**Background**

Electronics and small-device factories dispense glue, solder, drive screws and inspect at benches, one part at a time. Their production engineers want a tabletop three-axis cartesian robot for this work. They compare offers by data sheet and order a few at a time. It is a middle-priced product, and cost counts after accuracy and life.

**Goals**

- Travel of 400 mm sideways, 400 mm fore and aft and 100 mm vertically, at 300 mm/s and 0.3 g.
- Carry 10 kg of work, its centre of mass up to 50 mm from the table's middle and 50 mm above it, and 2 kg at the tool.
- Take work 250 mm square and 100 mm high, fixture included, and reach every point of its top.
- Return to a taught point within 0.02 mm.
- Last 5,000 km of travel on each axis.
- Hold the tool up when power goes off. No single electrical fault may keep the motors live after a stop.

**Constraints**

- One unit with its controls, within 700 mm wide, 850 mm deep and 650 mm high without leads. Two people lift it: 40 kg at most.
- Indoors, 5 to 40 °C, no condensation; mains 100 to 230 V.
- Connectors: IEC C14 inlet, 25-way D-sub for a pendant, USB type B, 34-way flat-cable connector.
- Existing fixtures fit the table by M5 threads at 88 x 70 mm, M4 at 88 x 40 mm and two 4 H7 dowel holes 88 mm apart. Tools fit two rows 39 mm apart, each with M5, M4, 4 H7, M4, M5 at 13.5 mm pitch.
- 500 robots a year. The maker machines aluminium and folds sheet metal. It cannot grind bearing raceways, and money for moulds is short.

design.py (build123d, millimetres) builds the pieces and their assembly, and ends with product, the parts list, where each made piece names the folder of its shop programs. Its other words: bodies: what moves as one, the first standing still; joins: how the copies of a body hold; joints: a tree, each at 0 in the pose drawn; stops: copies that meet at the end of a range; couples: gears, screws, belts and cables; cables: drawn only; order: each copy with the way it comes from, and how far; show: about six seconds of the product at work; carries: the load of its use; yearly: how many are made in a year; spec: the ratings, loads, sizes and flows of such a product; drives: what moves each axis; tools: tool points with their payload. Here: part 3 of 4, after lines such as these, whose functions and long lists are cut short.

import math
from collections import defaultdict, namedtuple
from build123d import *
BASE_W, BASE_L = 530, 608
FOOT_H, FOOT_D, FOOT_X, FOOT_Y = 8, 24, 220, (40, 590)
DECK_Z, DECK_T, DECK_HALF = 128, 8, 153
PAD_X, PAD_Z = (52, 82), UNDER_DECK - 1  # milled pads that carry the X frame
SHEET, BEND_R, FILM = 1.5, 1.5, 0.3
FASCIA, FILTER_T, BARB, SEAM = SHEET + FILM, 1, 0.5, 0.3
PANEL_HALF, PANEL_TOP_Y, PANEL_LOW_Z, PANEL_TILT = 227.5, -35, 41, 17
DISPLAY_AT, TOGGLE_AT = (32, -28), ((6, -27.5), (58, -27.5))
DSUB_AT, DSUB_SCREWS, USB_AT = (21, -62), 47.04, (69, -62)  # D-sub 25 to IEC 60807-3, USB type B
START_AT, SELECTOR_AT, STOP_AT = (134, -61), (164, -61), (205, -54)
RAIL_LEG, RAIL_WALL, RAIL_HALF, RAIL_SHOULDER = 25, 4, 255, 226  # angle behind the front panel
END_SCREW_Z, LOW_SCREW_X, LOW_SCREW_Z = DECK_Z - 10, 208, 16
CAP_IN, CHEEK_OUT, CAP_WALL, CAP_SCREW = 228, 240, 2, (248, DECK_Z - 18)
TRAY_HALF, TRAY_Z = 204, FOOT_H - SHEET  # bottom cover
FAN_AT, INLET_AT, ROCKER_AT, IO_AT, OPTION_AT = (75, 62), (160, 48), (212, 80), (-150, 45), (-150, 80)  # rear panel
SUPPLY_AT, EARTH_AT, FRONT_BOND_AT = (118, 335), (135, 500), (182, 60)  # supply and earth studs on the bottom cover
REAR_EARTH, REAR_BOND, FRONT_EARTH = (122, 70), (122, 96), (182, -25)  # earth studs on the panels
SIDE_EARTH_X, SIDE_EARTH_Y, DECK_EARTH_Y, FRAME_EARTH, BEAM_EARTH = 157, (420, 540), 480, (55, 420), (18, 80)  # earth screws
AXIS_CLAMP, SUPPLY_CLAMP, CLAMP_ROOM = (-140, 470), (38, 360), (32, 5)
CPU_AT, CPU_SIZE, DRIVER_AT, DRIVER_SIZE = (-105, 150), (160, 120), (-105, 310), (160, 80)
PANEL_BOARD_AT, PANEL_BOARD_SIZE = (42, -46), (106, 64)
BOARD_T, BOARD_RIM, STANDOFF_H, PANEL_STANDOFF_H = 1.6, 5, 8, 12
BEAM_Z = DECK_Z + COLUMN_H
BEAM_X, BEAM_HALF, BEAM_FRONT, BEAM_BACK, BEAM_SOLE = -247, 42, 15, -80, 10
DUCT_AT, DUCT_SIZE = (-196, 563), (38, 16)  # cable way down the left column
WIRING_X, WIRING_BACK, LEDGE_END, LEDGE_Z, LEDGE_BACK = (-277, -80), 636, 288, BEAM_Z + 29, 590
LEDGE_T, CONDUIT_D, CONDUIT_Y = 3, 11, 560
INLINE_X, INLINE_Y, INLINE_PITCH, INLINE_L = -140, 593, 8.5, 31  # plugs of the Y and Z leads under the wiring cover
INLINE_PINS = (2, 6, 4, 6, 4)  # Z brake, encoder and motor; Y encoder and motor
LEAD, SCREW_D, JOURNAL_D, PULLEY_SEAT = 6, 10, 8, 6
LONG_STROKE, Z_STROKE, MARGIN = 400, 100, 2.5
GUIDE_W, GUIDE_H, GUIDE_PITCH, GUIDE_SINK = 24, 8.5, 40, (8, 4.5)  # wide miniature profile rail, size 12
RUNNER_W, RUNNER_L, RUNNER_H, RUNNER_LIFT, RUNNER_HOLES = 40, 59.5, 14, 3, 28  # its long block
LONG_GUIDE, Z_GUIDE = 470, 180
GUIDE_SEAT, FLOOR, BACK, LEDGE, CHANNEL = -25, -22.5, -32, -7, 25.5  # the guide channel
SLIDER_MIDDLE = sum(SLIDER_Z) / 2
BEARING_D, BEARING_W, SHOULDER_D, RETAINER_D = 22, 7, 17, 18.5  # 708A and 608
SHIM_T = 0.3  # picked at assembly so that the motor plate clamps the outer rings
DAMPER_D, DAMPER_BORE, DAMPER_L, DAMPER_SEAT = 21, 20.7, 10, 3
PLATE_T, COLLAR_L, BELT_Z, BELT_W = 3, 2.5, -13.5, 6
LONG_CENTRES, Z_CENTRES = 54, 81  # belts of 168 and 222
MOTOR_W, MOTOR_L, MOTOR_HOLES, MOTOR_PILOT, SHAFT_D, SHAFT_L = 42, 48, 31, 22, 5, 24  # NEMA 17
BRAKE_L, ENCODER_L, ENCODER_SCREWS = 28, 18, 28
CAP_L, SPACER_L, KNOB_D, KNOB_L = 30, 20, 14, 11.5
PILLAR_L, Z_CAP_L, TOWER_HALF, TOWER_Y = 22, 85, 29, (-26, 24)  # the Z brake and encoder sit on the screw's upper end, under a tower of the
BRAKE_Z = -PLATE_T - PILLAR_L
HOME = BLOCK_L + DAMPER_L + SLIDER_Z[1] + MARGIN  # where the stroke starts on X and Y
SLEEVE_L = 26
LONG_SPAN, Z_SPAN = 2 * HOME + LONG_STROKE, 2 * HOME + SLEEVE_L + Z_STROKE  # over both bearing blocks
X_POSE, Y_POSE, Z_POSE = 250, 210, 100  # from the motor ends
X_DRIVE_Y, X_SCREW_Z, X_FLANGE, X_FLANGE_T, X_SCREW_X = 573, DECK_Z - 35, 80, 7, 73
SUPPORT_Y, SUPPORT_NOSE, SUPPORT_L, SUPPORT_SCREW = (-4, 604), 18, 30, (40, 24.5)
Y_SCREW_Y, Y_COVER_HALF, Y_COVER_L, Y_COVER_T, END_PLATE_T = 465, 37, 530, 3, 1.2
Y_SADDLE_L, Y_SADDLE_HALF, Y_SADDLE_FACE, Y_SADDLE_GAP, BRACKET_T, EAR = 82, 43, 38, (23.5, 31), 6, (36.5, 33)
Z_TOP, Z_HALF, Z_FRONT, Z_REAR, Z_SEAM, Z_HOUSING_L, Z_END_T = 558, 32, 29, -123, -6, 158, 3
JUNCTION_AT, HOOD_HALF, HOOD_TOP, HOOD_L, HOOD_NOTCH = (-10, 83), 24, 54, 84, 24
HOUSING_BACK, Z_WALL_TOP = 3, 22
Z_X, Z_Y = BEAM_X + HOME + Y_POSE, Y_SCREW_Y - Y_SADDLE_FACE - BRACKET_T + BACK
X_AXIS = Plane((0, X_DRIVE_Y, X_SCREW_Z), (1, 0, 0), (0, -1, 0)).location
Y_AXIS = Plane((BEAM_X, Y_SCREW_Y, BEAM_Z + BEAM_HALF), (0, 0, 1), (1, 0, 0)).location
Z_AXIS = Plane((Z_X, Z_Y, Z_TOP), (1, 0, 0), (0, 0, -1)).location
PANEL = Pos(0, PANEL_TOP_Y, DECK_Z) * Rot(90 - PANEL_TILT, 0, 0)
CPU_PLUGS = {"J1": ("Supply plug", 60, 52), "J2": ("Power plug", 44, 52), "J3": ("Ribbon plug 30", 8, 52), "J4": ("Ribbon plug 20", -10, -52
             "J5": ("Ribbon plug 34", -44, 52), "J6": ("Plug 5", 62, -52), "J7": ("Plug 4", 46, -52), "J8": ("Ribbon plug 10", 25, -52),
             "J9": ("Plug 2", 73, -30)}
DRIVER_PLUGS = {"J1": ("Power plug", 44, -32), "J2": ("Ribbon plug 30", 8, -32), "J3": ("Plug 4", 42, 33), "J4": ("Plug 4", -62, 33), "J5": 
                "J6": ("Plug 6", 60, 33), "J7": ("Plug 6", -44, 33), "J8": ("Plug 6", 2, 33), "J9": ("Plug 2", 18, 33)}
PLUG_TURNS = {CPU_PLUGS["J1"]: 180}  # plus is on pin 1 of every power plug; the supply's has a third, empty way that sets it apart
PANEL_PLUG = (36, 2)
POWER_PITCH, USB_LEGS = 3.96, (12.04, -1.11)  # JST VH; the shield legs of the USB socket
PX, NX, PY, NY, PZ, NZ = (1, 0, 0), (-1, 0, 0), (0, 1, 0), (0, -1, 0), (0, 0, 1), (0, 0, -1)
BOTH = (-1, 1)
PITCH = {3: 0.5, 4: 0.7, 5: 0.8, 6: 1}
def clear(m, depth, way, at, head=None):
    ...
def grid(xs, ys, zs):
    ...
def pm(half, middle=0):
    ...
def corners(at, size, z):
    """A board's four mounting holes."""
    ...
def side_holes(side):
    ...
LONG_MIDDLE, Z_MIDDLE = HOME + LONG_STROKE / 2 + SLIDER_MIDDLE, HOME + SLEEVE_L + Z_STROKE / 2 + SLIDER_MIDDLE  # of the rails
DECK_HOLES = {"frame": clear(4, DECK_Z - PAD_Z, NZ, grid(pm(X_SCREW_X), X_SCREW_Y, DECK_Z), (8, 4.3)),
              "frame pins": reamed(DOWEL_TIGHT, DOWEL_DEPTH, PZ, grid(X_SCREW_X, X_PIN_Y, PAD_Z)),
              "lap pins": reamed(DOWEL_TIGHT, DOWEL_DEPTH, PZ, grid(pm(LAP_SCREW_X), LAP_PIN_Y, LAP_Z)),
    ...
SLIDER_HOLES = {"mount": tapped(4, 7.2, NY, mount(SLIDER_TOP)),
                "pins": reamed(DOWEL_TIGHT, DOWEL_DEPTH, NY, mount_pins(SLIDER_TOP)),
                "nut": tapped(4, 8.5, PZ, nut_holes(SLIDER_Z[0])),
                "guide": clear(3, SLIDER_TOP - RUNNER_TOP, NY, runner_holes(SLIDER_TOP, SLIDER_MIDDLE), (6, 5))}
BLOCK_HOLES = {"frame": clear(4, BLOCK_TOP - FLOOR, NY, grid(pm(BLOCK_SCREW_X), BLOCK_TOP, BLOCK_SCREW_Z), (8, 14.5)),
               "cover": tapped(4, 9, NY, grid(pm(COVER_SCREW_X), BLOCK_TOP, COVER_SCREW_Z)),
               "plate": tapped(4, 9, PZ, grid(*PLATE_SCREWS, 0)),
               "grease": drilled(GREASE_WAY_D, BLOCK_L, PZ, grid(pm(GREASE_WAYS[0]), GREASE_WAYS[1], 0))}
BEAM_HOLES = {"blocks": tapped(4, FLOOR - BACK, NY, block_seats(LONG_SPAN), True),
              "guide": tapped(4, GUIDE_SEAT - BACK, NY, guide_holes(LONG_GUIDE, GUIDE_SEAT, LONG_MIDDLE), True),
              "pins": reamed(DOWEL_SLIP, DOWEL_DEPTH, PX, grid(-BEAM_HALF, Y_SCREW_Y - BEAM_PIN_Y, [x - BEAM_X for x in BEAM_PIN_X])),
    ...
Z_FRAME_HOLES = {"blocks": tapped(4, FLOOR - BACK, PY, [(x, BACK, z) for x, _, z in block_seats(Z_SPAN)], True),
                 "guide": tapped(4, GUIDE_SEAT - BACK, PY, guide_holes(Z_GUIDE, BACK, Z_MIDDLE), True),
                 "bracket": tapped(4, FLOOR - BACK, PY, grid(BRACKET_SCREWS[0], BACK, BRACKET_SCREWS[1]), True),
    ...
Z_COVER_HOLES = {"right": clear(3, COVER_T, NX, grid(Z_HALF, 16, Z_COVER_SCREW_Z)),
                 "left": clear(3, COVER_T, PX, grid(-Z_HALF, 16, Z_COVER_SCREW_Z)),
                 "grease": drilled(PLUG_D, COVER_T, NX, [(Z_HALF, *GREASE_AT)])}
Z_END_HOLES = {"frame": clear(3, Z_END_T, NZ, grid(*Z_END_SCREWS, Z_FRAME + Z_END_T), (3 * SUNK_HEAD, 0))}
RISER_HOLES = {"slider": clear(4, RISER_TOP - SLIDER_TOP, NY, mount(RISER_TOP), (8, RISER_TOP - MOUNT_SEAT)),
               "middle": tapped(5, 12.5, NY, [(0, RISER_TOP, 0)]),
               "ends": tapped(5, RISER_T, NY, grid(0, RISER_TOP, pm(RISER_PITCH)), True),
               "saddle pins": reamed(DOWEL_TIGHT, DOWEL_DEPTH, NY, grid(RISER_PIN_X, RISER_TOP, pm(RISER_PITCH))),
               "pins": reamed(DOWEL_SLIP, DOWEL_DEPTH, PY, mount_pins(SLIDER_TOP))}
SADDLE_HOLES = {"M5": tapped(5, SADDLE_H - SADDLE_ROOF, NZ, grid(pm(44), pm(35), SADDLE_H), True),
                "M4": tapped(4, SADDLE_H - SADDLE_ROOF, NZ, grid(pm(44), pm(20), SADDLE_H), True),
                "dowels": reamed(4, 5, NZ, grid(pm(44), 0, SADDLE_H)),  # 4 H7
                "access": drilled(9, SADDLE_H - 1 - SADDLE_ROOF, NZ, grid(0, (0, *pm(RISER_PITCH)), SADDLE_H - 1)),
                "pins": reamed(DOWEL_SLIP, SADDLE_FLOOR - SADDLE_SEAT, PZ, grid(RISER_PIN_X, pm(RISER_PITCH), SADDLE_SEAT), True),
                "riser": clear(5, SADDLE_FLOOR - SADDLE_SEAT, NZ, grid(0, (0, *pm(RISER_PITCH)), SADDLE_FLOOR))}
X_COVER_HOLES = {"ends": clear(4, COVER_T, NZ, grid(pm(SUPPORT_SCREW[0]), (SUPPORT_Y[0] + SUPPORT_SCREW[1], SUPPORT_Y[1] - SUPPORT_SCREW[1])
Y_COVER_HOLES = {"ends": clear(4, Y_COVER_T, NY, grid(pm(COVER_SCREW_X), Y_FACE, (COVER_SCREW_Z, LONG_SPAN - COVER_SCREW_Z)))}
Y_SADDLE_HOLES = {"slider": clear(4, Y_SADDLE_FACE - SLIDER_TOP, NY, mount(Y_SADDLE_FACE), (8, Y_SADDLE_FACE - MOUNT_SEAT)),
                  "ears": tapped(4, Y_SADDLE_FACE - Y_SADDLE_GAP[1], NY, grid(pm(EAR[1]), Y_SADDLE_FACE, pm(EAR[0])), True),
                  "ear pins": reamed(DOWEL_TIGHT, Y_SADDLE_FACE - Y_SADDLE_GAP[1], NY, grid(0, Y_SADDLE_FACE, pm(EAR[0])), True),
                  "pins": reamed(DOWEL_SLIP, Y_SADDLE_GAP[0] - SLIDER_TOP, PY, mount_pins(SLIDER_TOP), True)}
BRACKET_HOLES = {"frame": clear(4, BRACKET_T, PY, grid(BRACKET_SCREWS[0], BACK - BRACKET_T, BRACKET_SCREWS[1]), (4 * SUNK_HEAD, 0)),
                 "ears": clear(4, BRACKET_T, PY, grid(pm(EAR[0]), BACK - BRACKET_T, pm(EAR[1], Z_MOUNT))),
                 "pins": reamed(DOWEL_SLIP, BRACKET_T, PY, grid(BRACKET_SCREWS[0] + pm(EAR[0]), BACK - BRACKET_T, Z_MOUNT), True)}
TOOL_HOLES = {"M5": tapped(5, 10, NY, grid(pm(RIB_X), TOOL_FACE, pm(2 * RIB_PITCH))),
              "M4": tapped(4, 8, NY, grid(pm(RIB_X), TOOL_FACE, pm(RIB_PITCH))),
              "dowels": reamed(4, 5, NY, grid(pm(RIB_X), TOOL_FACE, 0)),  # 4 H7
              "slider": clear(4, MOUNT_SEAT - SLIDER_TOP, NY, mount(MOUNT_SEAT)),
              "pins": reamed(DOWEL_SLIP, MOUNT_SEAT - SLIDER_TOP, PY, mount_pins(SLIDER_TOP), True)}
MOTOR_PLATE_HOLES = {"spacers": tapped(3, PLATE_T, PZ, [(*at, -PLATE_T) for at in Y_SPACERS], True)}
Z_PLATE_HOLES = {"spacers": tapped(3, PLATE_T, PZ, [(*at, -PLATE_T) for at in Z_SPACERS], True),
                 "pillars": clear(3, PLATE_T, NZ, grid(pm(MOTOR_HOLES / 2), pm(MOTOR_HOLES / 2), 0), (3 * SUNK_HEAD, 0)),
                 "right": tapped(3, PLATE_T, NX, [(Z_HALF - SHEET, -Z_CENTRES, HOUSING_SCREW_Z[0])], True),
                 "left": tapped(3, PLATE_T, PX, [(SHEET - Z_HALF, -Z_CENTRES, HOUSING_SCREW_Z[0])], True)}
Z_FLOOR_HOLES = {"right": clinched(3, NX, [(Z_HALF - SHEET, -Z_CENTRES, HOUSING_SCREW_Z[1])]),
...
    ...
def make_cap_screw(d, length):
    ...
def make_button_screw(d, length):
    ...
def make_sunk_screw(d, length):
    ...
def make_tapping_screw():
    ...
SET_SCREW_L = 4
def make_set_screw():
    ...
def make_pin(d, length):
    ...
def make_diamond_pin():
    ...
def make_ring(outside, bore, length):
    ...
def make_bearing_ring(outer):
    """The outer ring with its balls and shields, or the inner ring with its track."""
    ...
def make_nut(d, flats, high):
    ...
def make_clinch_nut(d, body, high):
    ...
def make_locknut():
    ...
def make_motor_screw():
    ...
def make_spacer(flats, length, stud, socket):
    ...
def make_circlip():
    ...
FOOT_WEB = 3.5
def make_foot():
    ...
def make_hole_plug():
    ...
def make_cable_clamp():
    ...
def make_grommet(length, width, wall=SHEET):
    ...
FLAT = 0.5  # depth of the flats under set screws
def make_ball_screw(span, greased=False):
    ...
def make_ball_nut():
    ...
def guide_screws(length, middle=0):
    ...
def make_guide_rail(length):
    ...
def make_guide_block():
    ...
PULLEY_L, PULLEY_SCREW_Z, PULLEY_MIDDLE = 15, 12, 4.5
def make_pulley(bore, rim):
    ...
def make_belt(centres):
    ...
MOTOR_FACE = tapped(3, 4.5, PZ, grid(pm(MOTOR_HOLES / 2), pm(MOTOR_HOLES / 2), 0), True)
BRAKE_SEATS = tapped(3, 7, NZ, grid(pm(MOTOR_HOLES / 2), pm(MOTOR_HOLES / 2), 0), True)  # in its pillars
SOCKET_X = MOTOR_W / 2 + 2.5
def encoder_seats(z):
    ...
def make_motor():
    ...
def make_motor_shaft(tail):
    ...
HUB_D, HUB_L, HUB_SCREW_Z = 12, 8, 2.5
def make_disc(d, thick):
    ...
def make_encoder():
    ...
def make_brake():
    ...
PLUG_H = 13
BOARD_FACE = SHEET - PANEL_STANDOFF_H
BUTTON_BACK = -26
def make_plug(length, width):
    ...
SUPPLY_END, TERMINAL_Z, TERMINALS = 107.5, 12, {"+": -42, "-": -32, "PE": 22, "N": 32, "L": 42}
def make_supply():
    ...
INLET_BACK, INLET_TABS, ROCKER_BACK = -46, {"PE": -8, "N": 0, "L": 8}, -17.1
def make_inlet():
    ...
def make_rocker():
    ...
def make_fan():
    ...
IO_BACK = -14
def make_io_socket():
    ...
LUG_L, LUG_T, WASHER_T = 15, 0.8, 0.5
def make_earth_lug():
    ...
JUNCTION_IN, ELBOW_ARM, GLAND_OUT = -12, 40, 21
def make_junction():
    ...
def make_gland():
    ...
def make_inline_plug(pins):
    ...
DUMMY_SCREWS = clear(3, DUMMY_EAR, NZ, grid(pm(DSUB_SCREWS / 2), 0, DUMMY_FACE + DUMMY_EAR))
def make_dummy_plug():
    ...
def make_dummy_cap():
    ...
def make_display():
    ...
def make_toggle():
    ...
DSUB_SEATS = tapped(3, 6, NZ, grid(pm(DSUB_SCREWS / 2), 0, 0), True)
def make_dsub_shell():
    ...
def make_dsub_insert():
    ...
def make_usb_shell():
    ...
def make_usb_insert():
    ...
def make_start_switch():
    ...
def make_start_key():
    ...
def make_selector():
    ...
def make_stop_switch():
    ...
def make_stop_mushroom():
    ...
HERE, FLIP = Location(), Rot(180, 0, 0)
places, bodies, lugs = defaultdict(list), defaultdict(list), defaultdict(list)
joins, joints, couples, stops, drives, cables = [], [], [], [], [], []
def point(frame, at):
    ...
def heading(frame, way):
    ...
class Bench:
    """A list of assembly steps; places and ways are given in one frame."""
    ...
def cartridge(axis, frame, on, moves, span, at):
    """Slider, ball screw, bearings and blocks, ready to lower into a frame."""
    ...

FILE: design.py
def fit_encoder(bench, back, body):
    """Its disc on a shaft's end, and its housing on the face at z = back."""
    hub(bench, "Encoder disc", Pos(0, 0, back + 3), body, SHAFT_D, HUB_SCREW_Z, PZ)
    bench.put("Encoder", PZ, 40, Pos(0, 0, back))
    bench.fasten("Cap screw M3x20", encoder_seats(back), ENCODER_L - 3)


def motor_unit(axis, frame, on, centres):
    """The motor on its plate: on X and Y with its encoder, on Z with the pillars for the brake."""
    rotor, short = f"{axis} rotor", axis == "Z"
    bench = Bench(frame * Pos(0, -centres), on)
    motor = bench.unit([("Motor", HERE, on), ("Motor shaft", HERE, rotor)])
    if not short:
        fit_encoder(bench, MOTOR_L, rotor)
    plate = bench.at(frame)
    plate.put("Z motor plate" if short else "Motor plate", NZ, 70)
    bench.fasten("Motor screw", MOTOR_FACE, PLATE_T)
    if short:
        pillars = Z_PLATE_HOLES["pillars"]
        plate.many("Pillar M3x22", [Pos(x, y, BRAKE_Z) for x, y, _ in pillars.at], NZ, 25)
        plate.fasten("Sunk screw M3x8", pillars)
    return bench, motor


def hub(bench, piece, place, body, shaft_d, screw_z, way=NZ):
    """A pulley, knob or disc, with its set screw on the shaft's flat, set in threadlocker."""
    name = bench.put(piece, way, 60, place, body=body)
    bench.put("Set screw M3x4", PX, 12, place * Plane((shaft_d / 2 - FLAT + SET_SCREW_L, 0, screw_z), z_dir=PX).location, body=body)
    return name


def linear_axis(axis, frame, channel, on, moves, pose):
    """One whole axis in its channel; gives its steps and the slider's frame."""
    short = axis == "Z"
    span, stroke, centres, home = (Z_SPAN, Z_STROKE, Z_CENTRES, HOME + SLEEVE_L) if short else (LONG_SPAN, LONG_STROKE, LONG_CENTRES, HOME)
    spindle, rotor, along = f"{axis} screw", f"{axis} rotor", heading(frame, PZ)
    bench = Bench(frame, on)
    bench.put(channel)
    kind, length, middle = ("Z guide", Z_GUIDE, Z_MIDDLE) if short else ("Guide", LONG_GUIDE, LONG_MIDDLE)
    under, screws = home + pose + SLIDER_MIDDLE, guide_screws(length, middle)
    _, runner = bench.unit([(f"{kind} rail", Pos(0, 0, middle), on), (f"{kind} block", Pos(0, 0, under), moves)], PY, 60)
    hidden = [at for at in screws.at if abs(at[2] - under) < RUNNER_L / 2 + GUIDE_SINK[0]]
    # Rail, slider and bearing blocks are each held against their datum flank while their screws are tightened
    bench.fasten("Cap screw M4x10", screws._replace(at=[at for at in screws.at if at not in hidden]), travel=60)
    bench.fasten("Cap screw M4x10", screws._replace(at=hidden), travel=60, aside={runner: heading(frame, (0, 0, -2 * GUIDE_PITCH))})
    inside, screw, nut, slider, dampers = cartridge(axis, frame, on, moves, span, home + pose)
    bench.take(f"{axis} cartridge", inside, PY, 60)
    bench.at(frame * Pos(0, 0, home + pose), moves).fasten("Cap screw M3x25", SLIDER_HOLES["guide"], travel=40)
    for place in (HERE, Pos(0, 0, span) * Rot(0, 180, 0)):
        bench.at(frame * place).fasten("Cap screw M4x40", BLOCK_HOLES["frame"], travel=60)
    drive, motor = motor_unit(axis, frame, on, centres)
    bench.take(f"{axis} motor unit", drive, NZ, 110)
    bench.fasten("Cap screw M4x10", BLOCK_HOLES["plate"], PLATE_T)
    driven = hub(bench, "Screw pulley", Pos(0, 0, BELT_Z + PULLEY_MIDDLE) * FLIP, spindle, PULLEY_SEAT, PULLEY_SCREW_Z)
    driving = hub(bench, "Motor pulley", Pos(0, -centres, BELT_Z - PULLEY_MIDDLE), rotor, SHAFT_D, PULLEY_SCREW_Z)
    belt = bench.put("Z belt" if short else "Belt", in_place="wound")  # endless: hung on the motor pulley and slid over the plain one
    hub(bench, "Knob", Pos(0, -centres, KNOB_L - CAP_L) * FLIP, rotor, SHAFT_D, KNOB_SCREW_Z)
    if short:  # on the screw itself, so that a broken belt can't drop the tool unseen
        top = bench.at(frame * Pos(0, 0, BRAKE_Z) * FLIP)
        hub(top, "Brake disc", Pos(0, 0, 0.5), spindle, SHAFT_D, HUB_SCREW_Z, PZ)
        top.put("Brake", PZ, 50)
        top.fasten("Cap screw M3x30", BRAKE_SEATS, BRAKE_L - 3, 40)
        fit_encoder(top, BRAKE_L, spindle)

    ends = [-pose - MARGIN, stroke - pose + MARGIN]  # homing touches the near damper at low current, then backs off to the encoder's index pulse
    joints.extend([{"name": axis, "type": "slide", "on": on, "moves": moves, "at": point(frame, (0, GUIDE_SEAT + GUIDE_H, home + pose)), "axis": along, "range": ends},
                   {"name": spindle, "type": "hinge", "on": on, "moves": spindle, "at": point(frame, (0, 0, BEARING_W)), "axis": along},
                   {"name": rotor, "type": "hinge", "on": on, "moves": rotor, "at": point(frame, (0, -centres, MOTOR_L / 2)), "axis": along}])
    couples.extend([{"follows": spindle, "drive": axis, "ratio": -360 / LEAD, "between": [screw, nut], "unit": True},
                    {"follows": rotor, "drive": spindle, "between": [driving, driven], "belt": belt}])
    stops.extend([{"joint": axis, "at": ends[0], "between": [nut, dampers[0]]}, {"joint": axis, "at": ends[1], "between": [slider, dampers[1]]}])
    # 0.1 N m running and 0.3 N m from rest, through the 6 mm lead at 90%; at 3,000 rpm the motor has 0.15 N m, and the rated load at 0.3 g asks 0.09
    drives.append({"joint": axis, "by": motor, "rated": 94, "peak": 280, "speed": 300, "brake": short})
    return bench, frame * Pos(0, 0, home + pose)


def close_pulleys(bench, cap, seats):
    bench.fasten("Spacer M3x20", seats)
    bench.put(cap, NZ, 90)
    bench.fasten("Button screw M3x6", seats, SPACER_L + CAP_WALL)


BOARD_Z = TRAY_Z + STANDOFF_H


def earth_lugs(bench, name, turns, z):
    """Ring terminals on one stud or screw, each turned its own way."""
    for k, turn in enumerate(turns):
        place = Pos(0, 0, z + k * LUG_T) * Rot(0, 0, turn)
        bench.put("Earth lug", PZ, 20, place)
        lugs[name].append(bench.frame * place)
    return z + len(turns) * LUG_T


def earth_stud(bench, name, sheet, turns):
    bench.put("Earth stud", NZ, 20, join=(sheet, "press"))
    top = earth_lugs(bench, name, turns, SHEET)
    bench.put("Toothed washer", PZ, 20, Pos(0, 0, top))
    bench.put("Nut M4", PZ, 20, Pos(0, 0, top + WASHER_T))


def earth_screw(bench, name, turns):
    """On an extrusion: the toothed washer bites into a bare, masked spot."""
    bench.put("Toothed washer", PZ, 20)
    top = earth_lugs(bench, name, turns, WASHER_T)
    bench.put("Button screw M4x8" if len(turns) > 1 else "Button screw M4x6", PZ, 20, Pos(0, 0, top))


def electrics_tray():
    bench = Bench()
    cover = bench.put("Bottom cover")
    bench.many("Standoff M3x8", [Pos(*at) for at in TRAY_STANDOFFS], NZ, 15, join=(cover, "press"))
    bench.clinch("Clinch nut M4", LIP_HOLES, cover)
    for name, at, turns in (("cover", EARTH_AT, (0, 180)), ("cover front", FRONT_BOND_AT, (0,))):
        earth_stud(bench.at(Pos(*at, TRAY_Z)), name, cover, turns)
    bench.many("Cable clamp", [Pos(*at, FOOT_H) for at in (AXIS_CLAMP, SUPPLY_CLAMP)], PZ, 20, join=(cover, "glue"))
    bench.put("Power supply", PZ, 40, Pos(*SUPPLY_AT, FOOT_H))
    bench.fasten("Button screw M4x6", clear(4, SHEET, PZ, SUPPLY_SCREWS))
    for piece, at, size, plugs in (("Processor board", CPU_AT, CPU_SIZE, CPU_PLUGS), ("Driver board", DRIVER_AT, DRIVER_SIZE, DRIVER_PLUGS)):
        card = Bench(Pos(*at, BOARD_Z))
        board = card.put(piece)
        headers = [(plug[0], Pos(*plug[1:], BOARD_T) * Rot(0, 0, PLUG_TURNS.get(plug, 0)), None) for plug in plugs.values()]
        joins.extend([name, board, "solder"] for name in card.unit(headers, PZ, 20))
        bench.take(piece.lower(), card, PZ, 30)
        bench.fasten("Button screw M3x6", clear(3, BOARD_T, NZ, corners(at, size, BOARD_Z + BOARD_T)))
    return bench


def front_panel_unit():
    bench = Bench()
    earth_stud(bench.at(Pos(*FRONT_EARTH, PANEL_LOW_Z)), "front", bench.put("Front panel"), (0,))
    face = bench.at(PANEL)
    for piece, studs in (("Blank plate", BLANK_STUDS), ("Control plate", CONTROL_STUDS)):
        aside = Bench(PANEL)
        plate = aside.put(piece)
        aside.many("Stud M3x8", [Pos(x, y, SHEET) * FLIP for x, y, _ in studs], PZ, 15, join=(plate, "press"))
        if piece == "Control plate":
            aside.many("Standoff M3x12", [Pos(*at) * FLIP for at in corners(PANEL_BOARD_AT, PANEL_BOARD_SIZE, SHEET)], PZ, 20, join=(plate, "press"))
            aside.put("Display filter", NZ, 20, join=(plate, "glue"))
        aside.put(piece.replace("plate", "overlay"), PZ, 20, join=(plate, "glue"))
        face.take(piece.lower(), aside, PZ, 30)
        face.fasten("Nut M3", clear(3, SHEET, PZ, studs), SHEET)
    card = Bench(PANEL)
    underside = Pos(*PANEL_BOARD_AT, BOARD_FACE - BOARD_T)
    board = card.put("Panel board", place=underside)
    card.put("Display", PZ, 20, Pos(*DISPLAY_AT), join=(board, "solder"))
    card.many("Toggle switch", [Pos(*at) for at in TOGGLE_AT], PZ, 20, join=(board, "solder"))
    for name, at in (("Pendant socket", DSUB_AT), ("USB socket", USB_AT)):
        joins.append([card.unit([(name, Pos(*at), None), (f"{name} insert", Pos(*at), None)], PZ, 20)[0], board, "solder"])
    card.put("Ribbon plug 20", NZ, 20, underside * Pos(*PANEL_PLUG) * Rot(0, 0, 90) * FLIP, join=(board, "solder"))
    face.take("panel board", card, NZ, 12, (0, 80, 0))
    face.fasten("Button screw M3x6", clear(3, BOARD_T, PZ, corners(PANEL_BOARD_AT, PANEL_BOARD_SIZE, BOARD_FACE - BOARD_T)))
    bench.at(PANEL * Pos(*DSUB_AT)).fasten("Jack screw", DSUB_SEATS, FASCIA)
    for switch, key, at in (("Start switch", "Start key", START_AT), ("Stop switch", "Stop mushroom", STOP_AT)):
        face.unit([(switch, Pos(*at), None), (key, Pos(*at), None)], PZ)
        face.put("Lock ring", NZ, 30, Pos(*at) * FLIP)
    face.put("Program selector", PZ, 40, Pos(*SELECTOR_AT), join=(plate, "snap"))
    return bench


def on_rear(at, inside=False):
    return Plane((at[0], BASE_L if inside else REAR_FACE, at[1]), PX, PY).location


def rear_panel_unit():
    bench = Bench()
    panel = bench.put("Rear panel")
    bench.clinch("Clinch nut M3", REAR_HOLES, panel)
    for name, at, turns in (("inlet", REAR_EARTH, (180,)), ("rear", REAR_BOND, (-90, 90))):
        earth_stud(bench.at(on_rear(at) * FLIP), name, panel, turns)
    bench.put("Mains inlet", PY, 60, on_rear(INLET_AT))
    bench.fasten("Button screw M3x8", REAR_HOLES["inlet"], 3)
    bench.put("IO socket", PY, 30, on_rear(IO_AT))
    bench.fasten("Button screw M3x8", REAR_HOLES["io"], 3)
    bench.put("Option cover", PY)
    bench.fasten("Button screw M3x6", REAR_HOLES["option"], SHEET)
    bench.put("Power switch", PY, 30, on_rear(ROCKER_AT), join=(panel, "snap"))
    bench.put("Fan", NY, 30, on_rear(FAN_AT, True))
    bench.fasten("Button screw M4x25", FAN_SCREWS, travel=35)
    bench.fasten("Nylon nut M4", FAN_SCREWS._replace(way=PY), SHEET + 15, 15)
    return bench


def junction(bench, piece, place, thick):
    wall = bench.at(bench.frame * place)
    wall.put(piece, PZ, 25)
    wall.put("Lock ring", NZ, 15, Pos(0, 0, -thick) * FLIP)


line = Bench()

# Base and X axis
name = line.put("Deck")
for pins in ("lap pins", "frame pins"):
    line.fasten("Dowel 4x10", DECK_HOLES[pins], -5, join=(name, "press"))
earth_screw(line.at(Pos(*DECK_HOLES["earth"].at[0]) * FLIP), "Deck", (180, 0))
for side, piece in ((-1, "Left side"), (1, "Right side")):
    name, holes = line.put(piece, NZ, 30), side_holes(side)
    line.fasten("Cap screw M4x12", holes["lap"])
    earth_screw(line.at(Pos(*holes["earth"].at[0]) * FLIP), piece, (90 + 90 * side, 90 - 90 * side))
    line.fasten("Dowel 6x10", holes["pins"], -7, join=(name, "press"))
    line.fasten("Hole plug", holes["plug"], join=(name, "press"))
line.put("Deck grommet", NZ, 15, Pos(*DUCT_AT, DECK_Z) * FLIP, join=("Left side-1", "snap"))
x_axis, X_SLIDER = linear_axis("X", X_AXIS, "X frame", "frame", "table", X_POSE)
earth_screw(x_axis.at(Pos(*FRAME_EARTH, PAD_Z - X_FLANGE_T) * FLIP), "X frame", (180, 0))
line.take("X axis", x_axis, NZ, 130)
line.fasten("Cap screw M4x12", DECK_HOLES["frame"])
riser, saddle = line.at(X_SLIDER, "table"), line.at(Pos(0, X_SLIDER.position.Y, DECK_Z), "table")
riser.pinned("X riser", RISER_HOLES["saddle pins"], PY)
riser.fasten("Cap screw M4x10", RISER_HOLES["slider"], travel=35)
saddle.put("Work saddle", PZ)
saddle.fasten("Cap screw M5x16", SADDLE_HOLES["riser"], travel=50)
on_deck = line.at(Pos(0, 0, DECK_Z))
on_deck.put("Cover support", PZ, place=Pos(0, SUPPORT_Y[0]))
on_deck.put("Cover tongue", PZ, place=Pos(0, SUPPORT_Y[1]) * Rot(0, 0, 180))
line.fasten("Cap screw M4x16", DECK_HOLES["supports"])
on_deck.put("X cover", PY, BASE_L)
on_deck.fasten("Button screw M4x8", X_COVER_HOLES["ends"])

# Bridge and Y axis
for side, piece, holes, pin in ((-1, "Left column", LEFT_COLUMN_HOLES, "Dowel 4x10"), (1, "Right column", RIGHT_COLUMN_HOLES, "Diamond pin")):
    name = line.put(piece, PZ)
    line.fasten("Cap screw M6x20", side_holes(side)["ends"])
    line.put(pin, PZ, 25, Pos(*holes["pin"].at[0]) * Pos(0, 0, -5), join=(name, "press"))
line.put("Column cap", PZ)
line.fasten("Button screw M6x12", RIGHT_COLUMN_HOLES["cap"], SHEET)
y_axis, Y_SLIDER = linear_axis("Y", Y_AXIS, "Beam", "frame", "carriage", Y_POSE)
close_pulleys(y_axis, "Y pulley cap", MOTOR_PLATE_HOLES["spacers"])
y_saddle = y_axis.at(Y_SLIDER, "carriage")
y_saddle.pinned("Y saddle", Y_SADDLE_HOLES["ear pins"], PY)
y_saddle.fasten("Cap screw M4x10", Y_SADDLE_HOLES["slider"], travel=35)
y_axis.put("Y cover", PZ, 550)
y_axis.fasten("Button screw M4x10", Y_COVER_HOLES["ends"])
name = y_axis.put("Beam end plate", PZ)
y_axis.fasten("Button screw M3x6", BEAM_HOLES["end"], END_PLATE_T)
y_axis.many("Hole plug", [Pos(*at) for at in END_PLUGS], PZ, 10, join=(name, "press"))
line.take("Y axis", y_axis, PZ, 60)
for side in BOTH:
    line.fasten("Tie bolt", side_holes(side)["ties"], travel=320)

# Z unit
z_axis, Z_SLIDER = linear_axis("Z", Z_AXIS, "Z frame", "carriage", "tool slide", Z_POSE)
tool = z_axis.at(Z_SLIDER, "tool slide")
tool.put("Tool block", PY)
tool.fasten("Cap screw M4x10", TOOL_HOLES["slider"])
z_axis.dowel(Z_FRAME_HOLES["pins"], "Z frame-1")
z_axis.put("Z bracket", NY)
z_axis.fasten("Sunk screw M4x12", BRACKET_HOLES["frame"])
housing_floor = Bench(Z_AXIS, "carriage")
housing_floor.clinch("Clinch nut M3", Z_FLOOR_HOLES, housing_floor.put("Housing floor"))
z_axis.take("housing floor", housing_floor, NY, 40)
z_axis.fasten("Button screw M3x6", Z_FRAME_HOLES["floor"], SHEET)
housing = Bench(Z_AXIS, "carriage")
housing.put("Z housing")
junction(housing, "Conduit connector", Plane((JUNCTION_AT[0], Z_REAR, JUNCTION_AT[1]), PX, NY).location, HOUSING_BACK)
housing.put("Conduit bracket", NZ)
housing.fasten("Button screw M3x6", Z_HOUSING_HOLES["bracket"], SHEET)
z_axis.take("Z housing", housing, NY, 100)
for holes in (Z_PLATE_HOLES, Z_FLOOR_HOLES):
    for hand in ("left", "right"):
        z_axis.fasten("Button screw M3x6", holes[hand], SHEET)
name = z_axis.put("Z cover", PY, 50)
for hand in ("left", "right"):
    z_axis.fasten("Button screw M3x6", Z_COVER_HOLES[hand])
z_axis.fasten("Hole plug", Z_COVER_HOLES["grease"], join=(name, "press"))
z_axis.put("Z end plate", PZ)
z_axis.fasten("Sunk screw M3x8", Z_END_HOLES["frame"])
close_pulleys(z_axis, "Z top cap", Z_PLATE_HOLES["spacers"])
line.take("Z unit", z_axis, NY, 160)
line.at(Y_SLIDER, "carriage").fasten("Cap screw M4x12", Y_SADDLE_HOLES["ears"], BRACKET_T)

# Behind the bridge
line.at(Y_AXIS).fasten("Beam grommet", BEAM_HOLES["leads"], -BEAM_HOLES["leads"].depth, join=("Beam-1", "snap"))
earth_screw(line.at(Y_AXIS * Plane(BEAM_HOLES["earth"].at[0], NX, NY).location), "Beam", (0,))
tray = Bench()
name = tray.put("Wiring tray")
tray.clinch("Clinch nut M3", WIRING_TRAY_HOLES, name)
tray.put("Duct grommet", PZ, 15, Pos(*DUCT_AT, BEAM_Z), join=(name, "snap"))
for k, pins in enumerate(INLINE_PINS):
    tray.put(f"Inline plug {pins}", PZ, 20, Pos(INLINE_X, INLINE_Y + k * INLINE_PITCH, BEAM_Z + SHEET), join=(name, "glue"))
line.take("wiring tray", tray, PZ, 8, (0, 100, 0))
line.at(Y_AXIS).fasten("Button screw M3x6", BEAM_HOLES["tray"], SHEET)
line.put("Ledge", PY)
line.at(Y_AXIS).fasten("Button screw M3x8", BEAM_HOLES["ledge"], LEDGE_T)
wiring = Bench()
wiring.put("Wiring cover")
junction(wiring, "Conduit gland", Plane((WIRING_X[1], CONDUIT_Y, BOX_JUNCTION_Z), z_dir=PX).location, SHEET)
line.take("wiring cover", wiring, PZ, 100)
line.fasten("Button screw M3x6", WIRING_TRAY_HOLES["cover"], SHEET)

# Panels, electrics and feet
front = Bench()
front.put("Front rail")
front.unit([("Left corner cap", HERE, None), ("Right corner cap", HERE, None)], NY)
front.fasten("Tapping screw", FRONT_RAIL_HOLES["caps"])
line.take("front rail", front, NY, 40)
line.fasten("Cap screw M4x12", DECK_HOLES["front"], RAIL_WALL)
line.take("electrics", electrics_tray(), NZ, 200)
line.take("front panel", front_panel_unit(), NY, 120)
line.fasten("Button screw M4x6", FRONT_RAIL_HOLES["panel"], SHEET)
line.fasten("Button screw M4x8", clear(4, SHEET, PY, grid(LOW_SCREWS, -SHEET, LOW_SCREW_Z)))
line.take("rear panel", rear_panel_unit(), PY, 150)
line.fasten("Button screw M4x8", DECK_HOLES["rear"], SHEET)
line.fasten("Button screw M4x8", clear(4, SHEET, NY, grid(LOW_SCREWS, REAR_FACE, LOW_SCREW_Z)))
line.many("Foot", [Pos(*at) for at in grid(pm(FOOT_X), FOOT_Y, 0)], NZ)
for side in BOTH:
    line.fasten("Button screw M4x8", side_holes(side)["cover"], SHEET)
    line.fasten("Button screw M4x10", side_holes(side)["feet"], FOOT_WEB)
socket = line.at(PANEL * Pos(*DSUB_AT))
socket.unit([("Dummy plug", HERE, None), ("Dummy plug cap", HERE, None)], PZ)
socket.fasten("Button screw M3x8", DUMMY_SCREWS, travel=45)


# ---------------------------------------------------------------- cables but for the conduit
def run(d, corners, body="frame", frame=HERE, bend=3.3):
    """Points and directions along straight runs with rounded corners."""
    spots = [Vector(point(frame, c)) for c in corners]
    ways = [(b - a).normalized() for a, b in zip(spots, spots[1:])]
    path = [(spots[0], ways[0])]
    for spot, before, after in zip(spots[1:], ways, ways[1:]):
        back = bend * d * math.tan(math.radians(before.get_angle(after)) / 2)
        path += [(spot - before * back, before), (spot + after * back, after)]
    return [[body, list(p), list(w)] for p, w in [*path, (spots[-1], ways[-1])]]


def lead(d, colour, corners, body="frame", frame=HERE):
    cables.append({"d": d, "finish": f"{colour} plastic", "through": run(d, corners, body, frame)})


def down_to(at, plug, level, aside=0):
    """The last two corners of a lead: over a board's plug, and on it."""
    return grid(at[0] + plug[1] + aside, at[1] + plug[2], (level, BOARD_Z + BOARD_T + PLUG_H))


def to_cpu(ref, level=46, aside=0):
    return down_to(CPU_AT, CPU_PLUGS[ref], level, aside)


def to_driver(ref, level=48, aside=0):
    return down_to(DRIVER_AT, DRIVER_PLUGS[ref], level, aside)


def to_supply(pole, out=20):
    return grid(SUPPLY_AT[0] + TERMINALS[pole], (SUPPLY_AT[1] + SUPPLY_END + out, SUPPLY_AT[1] + SUPPLY_END), FOOT_H + TERMINAL_Z)


def from_rear(at, aside, back, out=16):
    return grid(at[0] + aside, (REAR_FACE + back, REAR_FACE + back - out), at[1])


def from_panel(at, back, plug):
    """From a part of the front panel to a board, in a loop that lets the panel come off."""
    start, (x, _, level) = [point(PANEL, (*at, z)) for z in (back, back - 16)], plug[0]
    far = PANEL_LOOP_Y + level
    return [*start, (start[1][0], 60, level), (start[1][0], far, level), (x, far, level), *plug]


def through(clamp, aside, before=40):
    return grid(clamp[0] + aside, (clamp[1] + before, clamp[1] - 30), FOOT_H + 1.5 + CLAMP_ROOM[1] / 2)


def hairpin(x, y, levels):
    """A service loop: forward at one height as far as y, and back at another."""
    return grid(x, y, levels)


def down_column(lane, level, ref):
    x, clamped = DUCT_AT[0] + 6 * lane, through(AXIS_CLAMP, 6 * lane, 70 + 6 * lane)
    return [*grid(x, DUCT_AT[1], (level, 88)), *hairpin(x, 400, (88, 54)), (x, clamped[0][1], 54), *clamped, (clamped[0][0], 395, 48), *to_driver(ref)]

def from_lug(name, k=0, out=14):
    return [point(lugs[name][k], (0, y, 2)) for y in (LUG_L, LUG_L + out)]


def jumper(a, b, level):
    """An earth wire that hangs between two lugs."""
    return [*a, (*a[1][:2], level), (*b[1][:2], level), *b[::-1]]


WIRE, FINE_WIRE, MOTOR_LEAD, ENCODER_LEAD, THIN_LEAD, RIBBON = 2.5, 1.6, 4.5, 4, 3, 1.2
PIN_PITCH = 2.5  # JST XH
PANEL_LOOP_Y, MAINS_LOOP_Y = 130, 340

# Mains: double-insulated cores with fully insulated, locking receptacles
lead(WIRE, "brown", from_rear(INLET_AT, INLET_TABS["L"], INLET_BACK) + from_rear(ROCKER_AT, -3.5, ROCKER_BACK, 45)[::-1])
for pole, colour, start in (("L", "brown", from_rear(ROCKER_AT, 3.5, ROCKER_BACK, 70)), ("N", "blue", from_rear(INLET_AT, INLET_TABS["N"], INLET_BACK, 30))):
    end = to_supply(pole, 30)
    x, y, _ = end[0]
    lead(WIRE, colour, [*start, (x, y, 84), *hairpin(x, MAINS_LOOP_Y, (84, 60)), (x, y, 60), *end])

# Protective earth
inlet, end = from_rear(INLET_AT, INLET_TABS["PE"], INLET_BACK), from_lug("inlet", out=20)
lead(WIRE, "green", [*inlet, (end[1][0], inlet[1][1], end[1][2]), *end[::-1]])
start, end = from_lug("rear", 1), from_lug("cover", out=45)
lead(WIRE, "green", [*start, *hairpin(start[1][0], 440, (REAR_BOND[1], 60)), (start[1][0], end[1][1], 60), *end[::-1]])
lead(WIRE, "green", from_lug("cover", 1, 10) + to_supply("PE", 12))
start, end = from_lug("cover front", out=80), from_lug("front")
lead(WIRE, "green", [*start, (*start[1][:2], end[1][2]), *end[::-1]])
start, end = from_lug("rear", out=58), from_lug("Right side", out=25)
lead(WIRE, "green", [*start, *grid((start[1][0], 176), 470, REAR_BOND[1]), (176, end[1][1], REAR_BOND[1]), *end[::-1]])
for a, b, level in (("Right side", "Deck", 86), ("Deck", "X frame", 90), ("X frame", "Left side", 55)):
    lead(WIRE, "green", jumper(from_lug(a, 1), from_lug(b), level))
start, end, (x, y) = from_lug("Left side", 1, 35), from_lug("Beam", out=17), (DUCT_AT[0] - 3, DUCT_AT[1] - 4)
lead(WIRE, "green", [*start, (x, *start[1][1:]), (x, y, start[1][2]), (x, y, BEAM_Z + 24), (*end[1][:2], BEAM_Z + 41), *end[::-1]])

# 24 V, flat cables and panel leads
for pole, colour, side in (("+", "red", -1), ("-", "black", 1)):
    start = to_supply(pole, 24 + 3 * side)[::-1]
    lead(WIRE, colour, [*start, (SUPPLY_CLAMP[0] - 3 * side, *start[1][1:]), *through(SUPPLY_CLAMP, -3 * side), *to_cpu("J1", 46 + 3 * side, POWER_PITCH * (pole == "+"))])
    lead(WIRE, colour, to_cpu("J2", aside=2 * side)[::-1] + to_driver("J1", 46, 2 * side))
    level, x = FAN_AT[1] - 18 - side, FAN_AT[0] - 27
    lead(FINE_WIRE, colour, [*from_rear((FAN_AT[0], level), -27, -SHEET - 15, 170 - 2 * side), (x, 423 + 2 * side, level - 14), (x, 550 + 2 * side, level - 14),
                             *through(SUPPLY_CLAMP, 10 + side, 190 + 2 * side), (x, 225, level + 6), *to_cpu("J9", level + 6, side * PIN_PITCH / 2)])
lead(RIBBON, "grey", to_cpu("J3", 40)[::-1] + to_driver("J2", 40))
lead(RIBBON, "grey", [*from_rear(IO_AT, 0, IO_BACK), (IO_AT[0], 550, 66), *hairpin(IO_AT[0], 440, (66, 78)), *hairpin(IO_AT[0], 540, (78, 90)), *to_cpu("J5", 90)])
lead(RIBBON, "grey", from_panel((PANEL_BOARD_AT[0] + PANEL_PLUG[0], PANEL_BOARD_AT[1] + PANEL_PLUG[1]), BOARD_FACE - BOARD_T - PLUG_H, to_cpu("J4", 59)))
for pin, colour in zip((-1.5, -0.5, 0.5, 1.5), ("white", "black", "yellow", "black")):  # the start button's contact and lamp; the stop button's two contacts
    lead(FINE_WIRE, colour, from_panel((START_AT[0] + 3 * pin, START_AT[1]), BUTTON_BACK, to_cpu("J7", 52.5 - 1.7 * pin, pin * PIN_PITCH)))
    lead(FINE_WIRE, "red", from_panel((STOP_AT[0] + 3 * pin, STOP_AT[1]), BUTTON_BACK, to_cpu("J6", 45.5 - 1.7 * pin, (pin + math.copysign(0.5, pin)) * PIN_PITCH)))
for side in BOTH:
    lead(RIBBON, "grey", from_panel((SELECTOR_AT[0] + 4 * side, SELECTOR_AT[1]), BUTTON_BACK, to_cpu("J8", 57.2 - 0.6 * side, 3 * side)))

# Axis leads
MOTOR_OUT, ENCODER_OUT = (SOCKET_X, -LONG_CENTRES, MOTOR_L - 2), (12, -LONG_CENTRES, MOTOR_L + ENCODER_L + 4)
for d, out, ref, side in ((MOTOR_LEAD, MOTOR_OUT, "J3", 1), (ENCODER_LEAD, ENCODER_OUT, "J6", -1)):
    (x, y, z), plug = point(X_AXIS, out), to_driver(ref, 82)
    lead(d, "black", [(x, y, z), *grid((x, plug[0][0]), 470 - 4 * side, z), *hairpin(plug[0][0], 560, (z, 82)), *plug])
for k, (d, source, ref) in enumerate(((THIN_LEAD, -3.5, "J9"), (ENCODER_LEAD, 0, "J8"), (MOTOR_LEAD, 3, "J5"), (ENCODER_LEAD, ENCODER_OUT, "J7"), (MOTOR_LEAD, MOTOR_OUT, "J4"))):
    lane, row, low = 2 - k, INLINE_Y + k * INLINE_PITCH, BEAM_Z + SHEET + 5
    if k < 3:  # out of the conduit, in a loop that lets the wiring cover lift
        z = BOX_JUNCTION_Z + source
        way = [*grid((WIRING_X[1] - 8, -160 - 5 * k), CONDUIT_Y, z), (-160 - 5 * k, row, z)]
    else:  # out of the beam
        (x, y, z), window = point(Y_AXIS, source), BEAM_X + BEAM_HOLES["leads"].at[0][2]
        way = [(x, y, z), (window, y, z), (window, row, z)]
    lead(d, "black", [*way, *grid(WIRING_X[1] - 20, row, (z, low)), (INLINE_X + INLINE_L / 2, row, low)])
    lead(d, "black", [(INLINE_X - INLINE_L / 2, row, low), *grid(DUCT_AT[0] + 6 * lane, row, (low, low + 34)), *down_column(lane, low + 34, ref)])

# In the Z housing, long enough to be plugged with the housing drawn back 100: a flat pair for each motor phase,
# and from the screw's upper end, past the edges of the motor plate, the brake's two cores and the encoder's flat cable
(jx, jz), pins_y, tail = JUNCTION_AT, Z_REAR - JUNCTION_IN, BRAKE_Z - BRAKE_L - ENCODER_L - 4
for k, (z, colour) in enumerate(zip(pm(2, MOTOR_L - 7), ("red", "blue"))):
    x, y, low = jx - 4 + 2 * k, -110 + 2 * k, 152 - 2 * k
    lead(FINE_WIRE, colour, [(SOCKET_X, -Z_CENTRES - 6, z), *grid(SOCKET_X, y, (z, low)), *grid(x, pins_y + 7, (low, jz)), (x, pins_y, jz)], "carriage", Z_AXIS)
for k, z in enumerate(pm(2, BRAKE_Z - 12)):
    x, y, level, low = jx + 2 * k, -47 + 3 * k, -17 + 5 * k, 148 - 3 * k
    lead(FINE_WIRE, "yellow", [(SOCKET_X, -6, z), *grid(SOCKET_X, -18 + 3 * k, (z, level)), *grid(26.5, y, (level, low)), (x, y, low),
                               *grid(x, pins_y + 7, (low, jz)), (x, pins_y, jz)], "carriage", Z_AXIS)
lead(FINE_WIRE, "black", [*grid(12, 0, (tail, tail - 6)), *grid(-SOCKET_X, 0, (tail - 6, -12)), *grid(-26.5, -46, (-12, 142)), (jx + 4, -46, 142),
                          *grid(jx + 4, pins_y + 7, (142, jz)), (jx + 4, pins_y, jz)], "carriage", Z_AXIS)

LOOP_REACH, LOOP_R = 166, 41
cables.append({"d": CONDUIT_D, "finish": "black rubber", "through": [
    *run(CONDUIT_D, grid((jx + ELBOW_ARM, HOOD_HALF + 35), ELBOW_Y, jz), "carriage", Z_AXIS),
    ["carriage", [Z_X + LOOP_REACH, CONDUIT_Y, BOX_JUNCTION_Z + LOOP_R], list(NZ)],
    ["carriage", [Z_X + LOOP_REACH - LOOP_R, CONDUIT_Y, BOX_JUNCTION_Z], list(NX)],
    ["frame", [WIRING_X[1] + GLAND_OUT, CONDUIT_Y, BOX_JUNCTION_Z], list(NX)]]})


def copies(piece, shape):
    return [place * shape for place in places[piece]]


if __name__ == "__main__":
    assembly = Compound(children=[
        *copies("Deck", make_deck()),  # Deck
        *copies("Left side", make_left_side()),  # Left side
        *copies("Right side", make_right_side()),  # Right side
        *copies("Bottom cover", make_bottom_cover()),  # Bottom cover
        *copies("Front rail", make_front_rail()),  # Front rail
        *copies("Front panel", make_front_panel()),  # Front panel
        *copies("Control plate", make_control_plate()),  # Control plate
        *copies("Blank plate", make_blank_plate()),  # Blank plate
        *copies("Control overlay", make_control_overlay()),  # Control overlay
        *copies("Blank overlay", make_blank_overlay()),  # Blank overlay
        *copies("Display filter", make_display_filter()),  # Display filter
        *copies("Rear panel", make_rear_panel()),  # Rear panel
        *copies("Option cover", make_option_cover()),  # Option cover
        *copies("Left corner cap", make_left_corner_cap()),  # Left corner cap
        *copies("Right corner cap", make_right_corner_cap()),  # Right corner cap
        *copies("Processor board", make_processor_board()),  # Processor board
        *copies("Driver board", make_driver_board()),  # Driver board
        *copies("Panel board", make_panel_board()),  # Panel board
        *copies("Left column", make_left_column()),  # Left column
        *copies("Right column", make_right_column()),  # Right column
        *copies("Column cap", make_column_cap()),  # Column cap
        *copies("Wiring tray", make_wiring_tray()),  # Wiring tray
        *copies("Wiring cover", make_wiring_cover()),  # Wiring cover
        *copies("Ledge", make_ledge()),  # Ledge
        *copies("Slider", make_slider()),  # Slider
        *copies("Bearing block", make_bearing_block()),  # Bearing block
        *copies("Motor plate", make_motor_plate()),  # Motor plate
        *copies("Z motor plate", make_z_motor_plate()),  # Z motor plate
        *copies("Collar", make_collar()),  # Collar
        *copies("Knob", make_knob()),  # Knob
        *copies("Stop sleeve", make_stop_sleeve()),  # Stop sleeve
        *copies("X frame", make_x_frame()),  # X frame
        *copies("X riser", make_x_riser()),  # X riser
        *copies("Work saddle", make_work_saddle()),  # Work saddle
        *copies("X cover", make_x_cover()),  # X cover
        *copies("Cover support", make_cover_support()),  # Cover support
        *copies("Cover tongue", make_cover_tongue()),  # Cover tongue
        *copies("Beam", make_beam()),  # Beam
        *copies("Y cover", make_y_cover()),  # Y cover
        *copies("Y saddle", make_y_saddle()),  # Y saddle
        *copies("Beam end plate", make_beam_end_plate()),  # Beam end plate
        *copies("Y pulley cap", make_y_pulley_cap()),  # Y pulley cap
        *copies("Z top cap", make_z_top_cap()),  # Z top cap
        *copies("Z frame", make_z_frame()),  # Z frame
        *copies("Z cover", make_z_cover()),  # Z cover
        *copies("Z end plate", make_z_end_plate()),  # Z end plate
        *copies("Z bracket", make_z_bracket()),  # Z bracket
        *copies("Tool block", make_tool_block()),  # Tool block
        *copies("Z housing", make_z_housing()),  # Z housing
        *copies("Housing floor", make_housing_floor()),  # Housing floor
        *copies("Conduit bracket", make_conduit_bracket()),  # Conduit bracket
        *copies("Cap screw M3x20", make_cap_screw(3, 20)),  # Cap screw M3x20
        *copies("Cap screw M3x25", make_cap_screw(3, 25)),  # Cap screw M3x25
        *copies("Cap screw M3x30", make_cap_screw(3, 30)),  # Cap screw M3x30
        *copies("Cap screw M4x10", make_cap_screw(4, 10)),  # Cap screw M4x10
        *copies("Cap screw M4x12", make_cap_screw(4, 12)),  # Cap screw M4x12
        *copies("Cap screw M4x16", make_cap_screw(4, 16)),  # Cap screw M4x16
        *copies("Cap screw M4x40", make_cap_screw(4, 40)),  # Cap screw M4x40
        *copies("Cap screw M5x16", make_cap_screw(5, 16)),  # Cap screw M5x16
        *copies("Cap screw M6x20", make_cap_screw(6, 20)),  # Cap screw M6x20
        *copies("Tie bolt", make_cap_screw(6, 200)),  # Tie bolt
        *copies("Button screw M3x6", make_button_screw(3, 6)),  # Button screw M3x6
        *copies("Button screw M3x8", make_button_screw(3, 8)),  # Button screw M3x8
        *copies("Button screw M4x6", make_button_screw(4, 6)),  # Button screw M4x6
        *copies("Button screw M4x8", make_button_screw(4, 8)),  # Button screw M4x8
        *copies("Button screw M4x10", make_button_screw(4, 10)),  # Button screw M4x10
        *copies("Button screw M4x25", make_button_screw(4, 25)),  # Button screw M4x25
        *copies("Button screw M6x12", make_button_screw(6, 12)),  # Button screw M6x12
        *copies("Sunk screw M3x8", make_sunk_screw(3, 8)),  # Sunk screw M3x8
        *copies("Sunk screw M4x12", make_sunk_screw(4, 12)),  # Sunk screw M4x12
        *copies("Motor screw", make_motor_screw()),  # Motor screw
        *copies("Tapping screw", make_tapping_screw()),  # Tapping screw
        *copies("Set screw M3x4", make_set_screw()),  # Set screw M3x4
        *copies("Dowel 4x10", make_pin(4, 10)),  # Dowel 4x10
        *copies("Dowel 6x10", make_pin(6, 10)),  # Dowel 6x10
        *copies("Diamond pin", make_diamond_pin()),  # Diamond pin
        *copies("Stud M3x8", make_pin(3, 8)),  # Stud M3x8
        *copies("Earth stud", make_pin(4, 12)),  # Earth stud
        *copies("Standoff M3x8", make_ring(4.2, 3, STANDOFF_H)),  # Standoff M3x8
        *copies("Standoff M3x12", make_ring(4.2, 3, PANEL_STANDOFF_H)),  # Standoff M3x12
        *copies("Clinch nut M3", make_clinch_nut(3, 6.3, 1.5)),  # Clinch nut M3
        *copies("Clinch nut M4", make_clinch_nut(4, 7.9, 2)),  # Clinch nut M4
        *copies("Nut M3", make_nut(3, 5.5, 2.4)),  # Nut M3
        *copies("Nut M4", make_nut(4, 7, 3.2)),  # Nut M4
        *copies("Toothed washer", make_ring(8, 4.3, WASHER_T)),  # Toothed washer
        *copies("Nylon nut M4", make_nut(4, 7, 5)),  # Nylon nut M4
        *copies("Locknut", make_locknut()),  # Locknut
        *copies("Shim", make_ring(BEARING_D - 0.1, 16, SHIM_T)),  # Shim
        *copies("Spacer M3x20", make_spacer(5.5, SPACER_L, 5, 7)),  # Spacer M3x20
        *copies("Pillar M3x22", make_nut(3, 5.5, PILLAR_L)),  # Pillar M3x22
        *copies("Jack screw", make_spacer(4.75, 4.5, 6, 3.5)),  # Jack screw
        *copies("Circlip", make_circlip()),  # Circlip
        *copies("Foot", make_foot()),  # Foot
        *copies("Hole plug", make_hole_plug()),  # Hole plug
        *copies("Duct grommet", make_grommet(*DUCT_SIZE)),  # Duct grommet
        *copies("Deck grommet", make_grommet(*DUCT_SIZE, DECK_T)),  # Deck grommet
        *copies("Beam grommet", make_grommet(22, 22, 4)),  # Beam grommet
        *copies("Cable clamp", make_cable_clamp()),  # Cable clamp
        *copies("Damper", make_ring(DAMPER_D, SCREW_D + 1.5, DAMPER_L + DAMPER_SEAT)),  # Damper
        *copies("Ball screw", make_ball_screw(LONG_SPAN, True)),  # Ball screw
        *copies("Ball nut", make_ball_nut()),  # Ball nut
        *copies("Z ball screw", make_ball_screw(Z_SPAN)),  # Z ball screw
        *copies("Z ball nut", make_ball_nut()),  # Z ball nut
        *copies("Guide rail", make_guide_rail(LONG_GUIDE)),  # Guide rail
        *copies("Guide block", make_guide_block()),  # Guide block
        *copies("Z guide rail", make_guide_rail(Z_GUIDE)),  # Z guide rail
        *copies("Z guide block", make_guide_block()),  # Z guide block
        *copies("Thrust bearing outer", make_bearing_ring(True)),  # Thrust bearing outer
        *copies("Thrust bearing inner", make_bearing_ring(False)),  # Thrust bearing inner
        *copies("Idle bearing outer", make_bearing_ring(True)),  # Idle bearing outer
        *copies("Idle bearing inner", make_bearing_ring(False)),  # Idle bearing inner
        *copies("Screw pulley", make_pulley(PULLEY_SEAT, 14)),  # Screw pulley
        *copies("Motor pulley", make_pulley(SHAFT_D, 22)),  # Motor pulley
        *copies("Belt", make_belt(LONG_CENTRES)),  # Belt
        *copies("Z belt", make_belt(Z_CENTRES)),  # Z belt
        *copies("Motor", make_motor()),  # Motor
        *copies("Motor shaft", make_motor_shaft(12)),  # Motor shaft
        *copies("Encoder", make_encoder()),  # Encoder
        *copies("Encoder disc", make_disc(20, 0.8)),  # Encoder disc
        *copies("Brake", make_brake()),  # Brake
        *copies("Brake disc", make_disc(32, 3)),  # Brake disc
        *copies("Power supply", make_supply()),  # Power supply
        *copies("Mains inlet", make_inlet()),  # Mains inlet
        *copies("Power switch", make_rocker()),  # Power switch
        *copies("Fan", make_fan()),  # Fan
        *copies("IO socket", make_io_socket()),  # IO socket
        *copies("Earth lug", make_earth_lug()),  # Earth lug
        *copies("Conduit connector", make_junction()),  # Conduit connector
        *copies("Conduit gland", make_gland()),  # Conduit gland
        *copies("Inline plug 2", make_inline_plug(2)),  # Inline plug 2
        *copies("Inline plug 4", make_inline_plug(4)),  # Inline plug 4
        *copies("Inline plug 6", make_inline_plug(6)),  # Inline plug 6
        *copies("Dummy plug", make_dummy_plug()),  # Dummy plug
        *copies("Dummy plug cap", make_dummy_cap()),  # Dummy plug cap
        *copies("Lock ring", make_ring(21, 16, 4)),  # Lock ring
        *copies("Display", make_display()),  # Display
        *copies("Toggle switch", make_toggle()),  # Toggle switch
        *copies("Pendant socket", make_dsub_shell()),  # Pendant socket
        *copies("Pendant socket insert", make_dsub_insert()),  # Pendant socket insert
        *copies("USB socket", make_usb_shell()),  # USB socket
        *copies("USB socket insert", make_usb_insert()),  # USB socket insert
        *copies("Start switch", make_start_switch()),  # Start switch
        *copies("Start key", make_start_key()),  # Start key
        *copies("Stop switch", make_stop_switch()),  # Stop switch
        *copies("Stop mushroom", make_stop_mushroom()),  # Stop mushroom
        *copies("Program selector", make_selector()),  # Program selector
        *copies("Power plug", make_plug(8, 8.5)),  # Power plug
        *copies("Supply plug", make_plug(12, 8.5)),  # Supply plug
        *copies("Plug 2", make_plug(7.4, 5.8)),  # Plug 2
        *copies("Plug 4", make_plug(12.4, 5.8)),  # Plug 4
        *copies("Plug 5", make_plug(14.9, 5.8)),  # Plug 5
        *copies("Plug 6", make_plug(17.4, 5.8)),  # Plug 6
        *copies("Ribbon plug 10", make_plug(20.4, 8.9)),  # Ribbon plug 10
        *copies("Ribbon plug 20", make_plug(33.1, 8.9)),  # Ribbon plug 20
        *copies("Ribbon plug 30", make_plug(45.8, 8.9)),  # Ribbon plug 30
        *copies("Ribbon plug 34", make_plug(50.8, 8.9)),  # Ribbon plug 34
    ])


# ---------------------------------------------------------------- the product
def thread(male, d, pitch, z0, z1):
    return {"male": male, "d": d, "pitch": pitch, "from": [0, 0, z0], "to": [0, 0, z1]}


def seats(*patterns):
    return [{"male": False, "d": h.d, "pitch": PITCH[h.d], "from": list(at), "to": list(Vector(at) + Vector(h.way) * h.depth)} for h in patterns for at in h.at]


def bought(name, finish=None, grams=None, *threads, **more):
    given = {"bought": name, "finish": finish, "grams": grams, "threads": list(threads), **more}
    return {key: value for key, value in given.items() if value}


EXTRUDED, MACHINED, AL_SHEET = "aluminium 6063-T6", "aluminium 6061-T6", "aluminium 5052-H32"
STEEL, GALVANISED = "steel DC01", "galvanised steel DX51D"
SILVER, GREY, LIGHT = "anodised aluminium", "#b4babf paint", "#e0e1e3 plastic"
LONG_SCREW, SHORT_SCREW = (f"rolled ball screw 10 x 6 C10 with flanged nut and finished ends, {stroke} stroke" for stroke in (LONG_STROKE, Z_STROKE))
# The guide has no play; it is rated 7.13 kN running, and 7.07 kN, 49 N m of pitch and yaw and 89 N m of roll at rest
LONG_WAY, SHORT_WAY = (f"miniature linear guide SRS12WN, size 12 wide, light preload C1, wipers, one block on a rail of {length}" for length in (LONG_GUIDE, Z_GUIDE))
THRUST_BEARING = "angular contact ball bearing 708A, 8 x 22 x 7"
STEPPER = "stepper motor NEMA 17 x 48, 24 V 2.5 A 1 mH 0.45 N m, double shaft"
ENCODER, BRAKE = "incremental encoder kit 5 V, 800 counts, A, B and index, open collector", "spring-applied brake 24 V 4 W, 0.2 N m"
PENDANT, USB = "D-sub 25 socket, upright", "USB type B socket, upright"
DUMMY = "D-sub 25 loop-back plug in a metal hood, capped"
# Screws that clamp less than their diameter are bought with a dry locking patch, which is harmless to the ABS caps
PATCHED = " with nylon patch, self-locking to DIN 267-28"
START, STOP = "square push-button switch 16 mm, 24 V 1 A, lit", "emergency stop switch 16 mm, 24 V 2 A, two normally closed contacts"

MADE = {
    "Deck": (EXTRUDED, SILVER),
    "Left side": (EXTRUDED, SILVER),
    "Right side": (EXTRUDED, SILVER),
    "Bottom cover": (GALVANISED, "zinc steel"),
    "Front rail": (EXTRUDED, "aluminium"),
    "Front panel": (STEEL, GREY),
    "Control plate": (AL_SHEET, "aluminium"),
    "Blank plate": (AL_SHEET, "aluminium"),
    "Control overlay": ("PET", LIGHT),
    "Blank overlay": ("PET", LIGHT),
    "Display filter": ("acrylic", "#16191a plastic"),
    "Rear panel": (STEEL, GREY),
    "Option cover": (STEEL, GREY),
    "Left corner cap": ("ABS", "#9aa6b1 plastic"),
    "Right corner cap": ("ABS", "#9aa6b1 plastic"),
    "Processor board": ("FR4", "green plastic"),
    "Driver board": ("FR4", "green plastic"),
    "Panel board": ("FR4", "green plastic"),
    "Left column": (EXTRUDED, SILVER),
    "Right column": (EXTRUDED, SILVER),
    "Column cap": (AL_SHEET, SILVER),
    "Wiring tray": (STEEL, GREY),
    "Wiring cover": (STEEL, GREY),
    "Ledge": (AL_SHEET, GREY),
    "Slider": (EXTRUDED, "aluminium"),
    "Bearing block": (MACHINED, "aluminium"),
    "Motor plate": (STEEL, "zinc steel"),
    "Z motor plate": (STEEL, "zinc steel"),
    "Collar": ("free-cutting steel 11SMnPb30", "blackened steel"),
    "Knob": (MACHINED, "aluminium"),
    "Stop sleeve": (MACHINED, "aluminium"),
    "X frame": (EXTRUDED, "aluminium"),
    "X riser": (MACHINED, "aluminium"),
    "Work saddle": (EXTRUDED, SILVER),
    "X cover": (EXTRUDED, SILVER),
    "Cover support": (MACHINED, SILVER),
    "Cover tongue": (MACHINED, SILVER),
    "Beam": (EXTRUDED, SILVER),
    "Y cover": (EXTRUDED, SILVER),
    "Y saddle": (EXTRUDED, SILVER),
    "Beam end plate": (STEEL, GREY),
    "Y pulley cap": ("ABS", "#bcc1c6 plastic"),
    "Z top cap": ("ABS", "#c6cacf plastic"),
    "Z frame": (EXTRUDED, SILVER),
    "Z cover": (EXTRUDED, SILVER),
    "Z end plate": (AL_SHEET, SILVER),
    "Z bracket": (MACHINED, SILVER),
    "Tool block": (EXTRUDED, SILVER),
    "Z housing": (EXTRUDED, GREY),
    "Housing floor": (STEEL, GREY),
    "Conduit bracket": (STEEL, GREY),
}
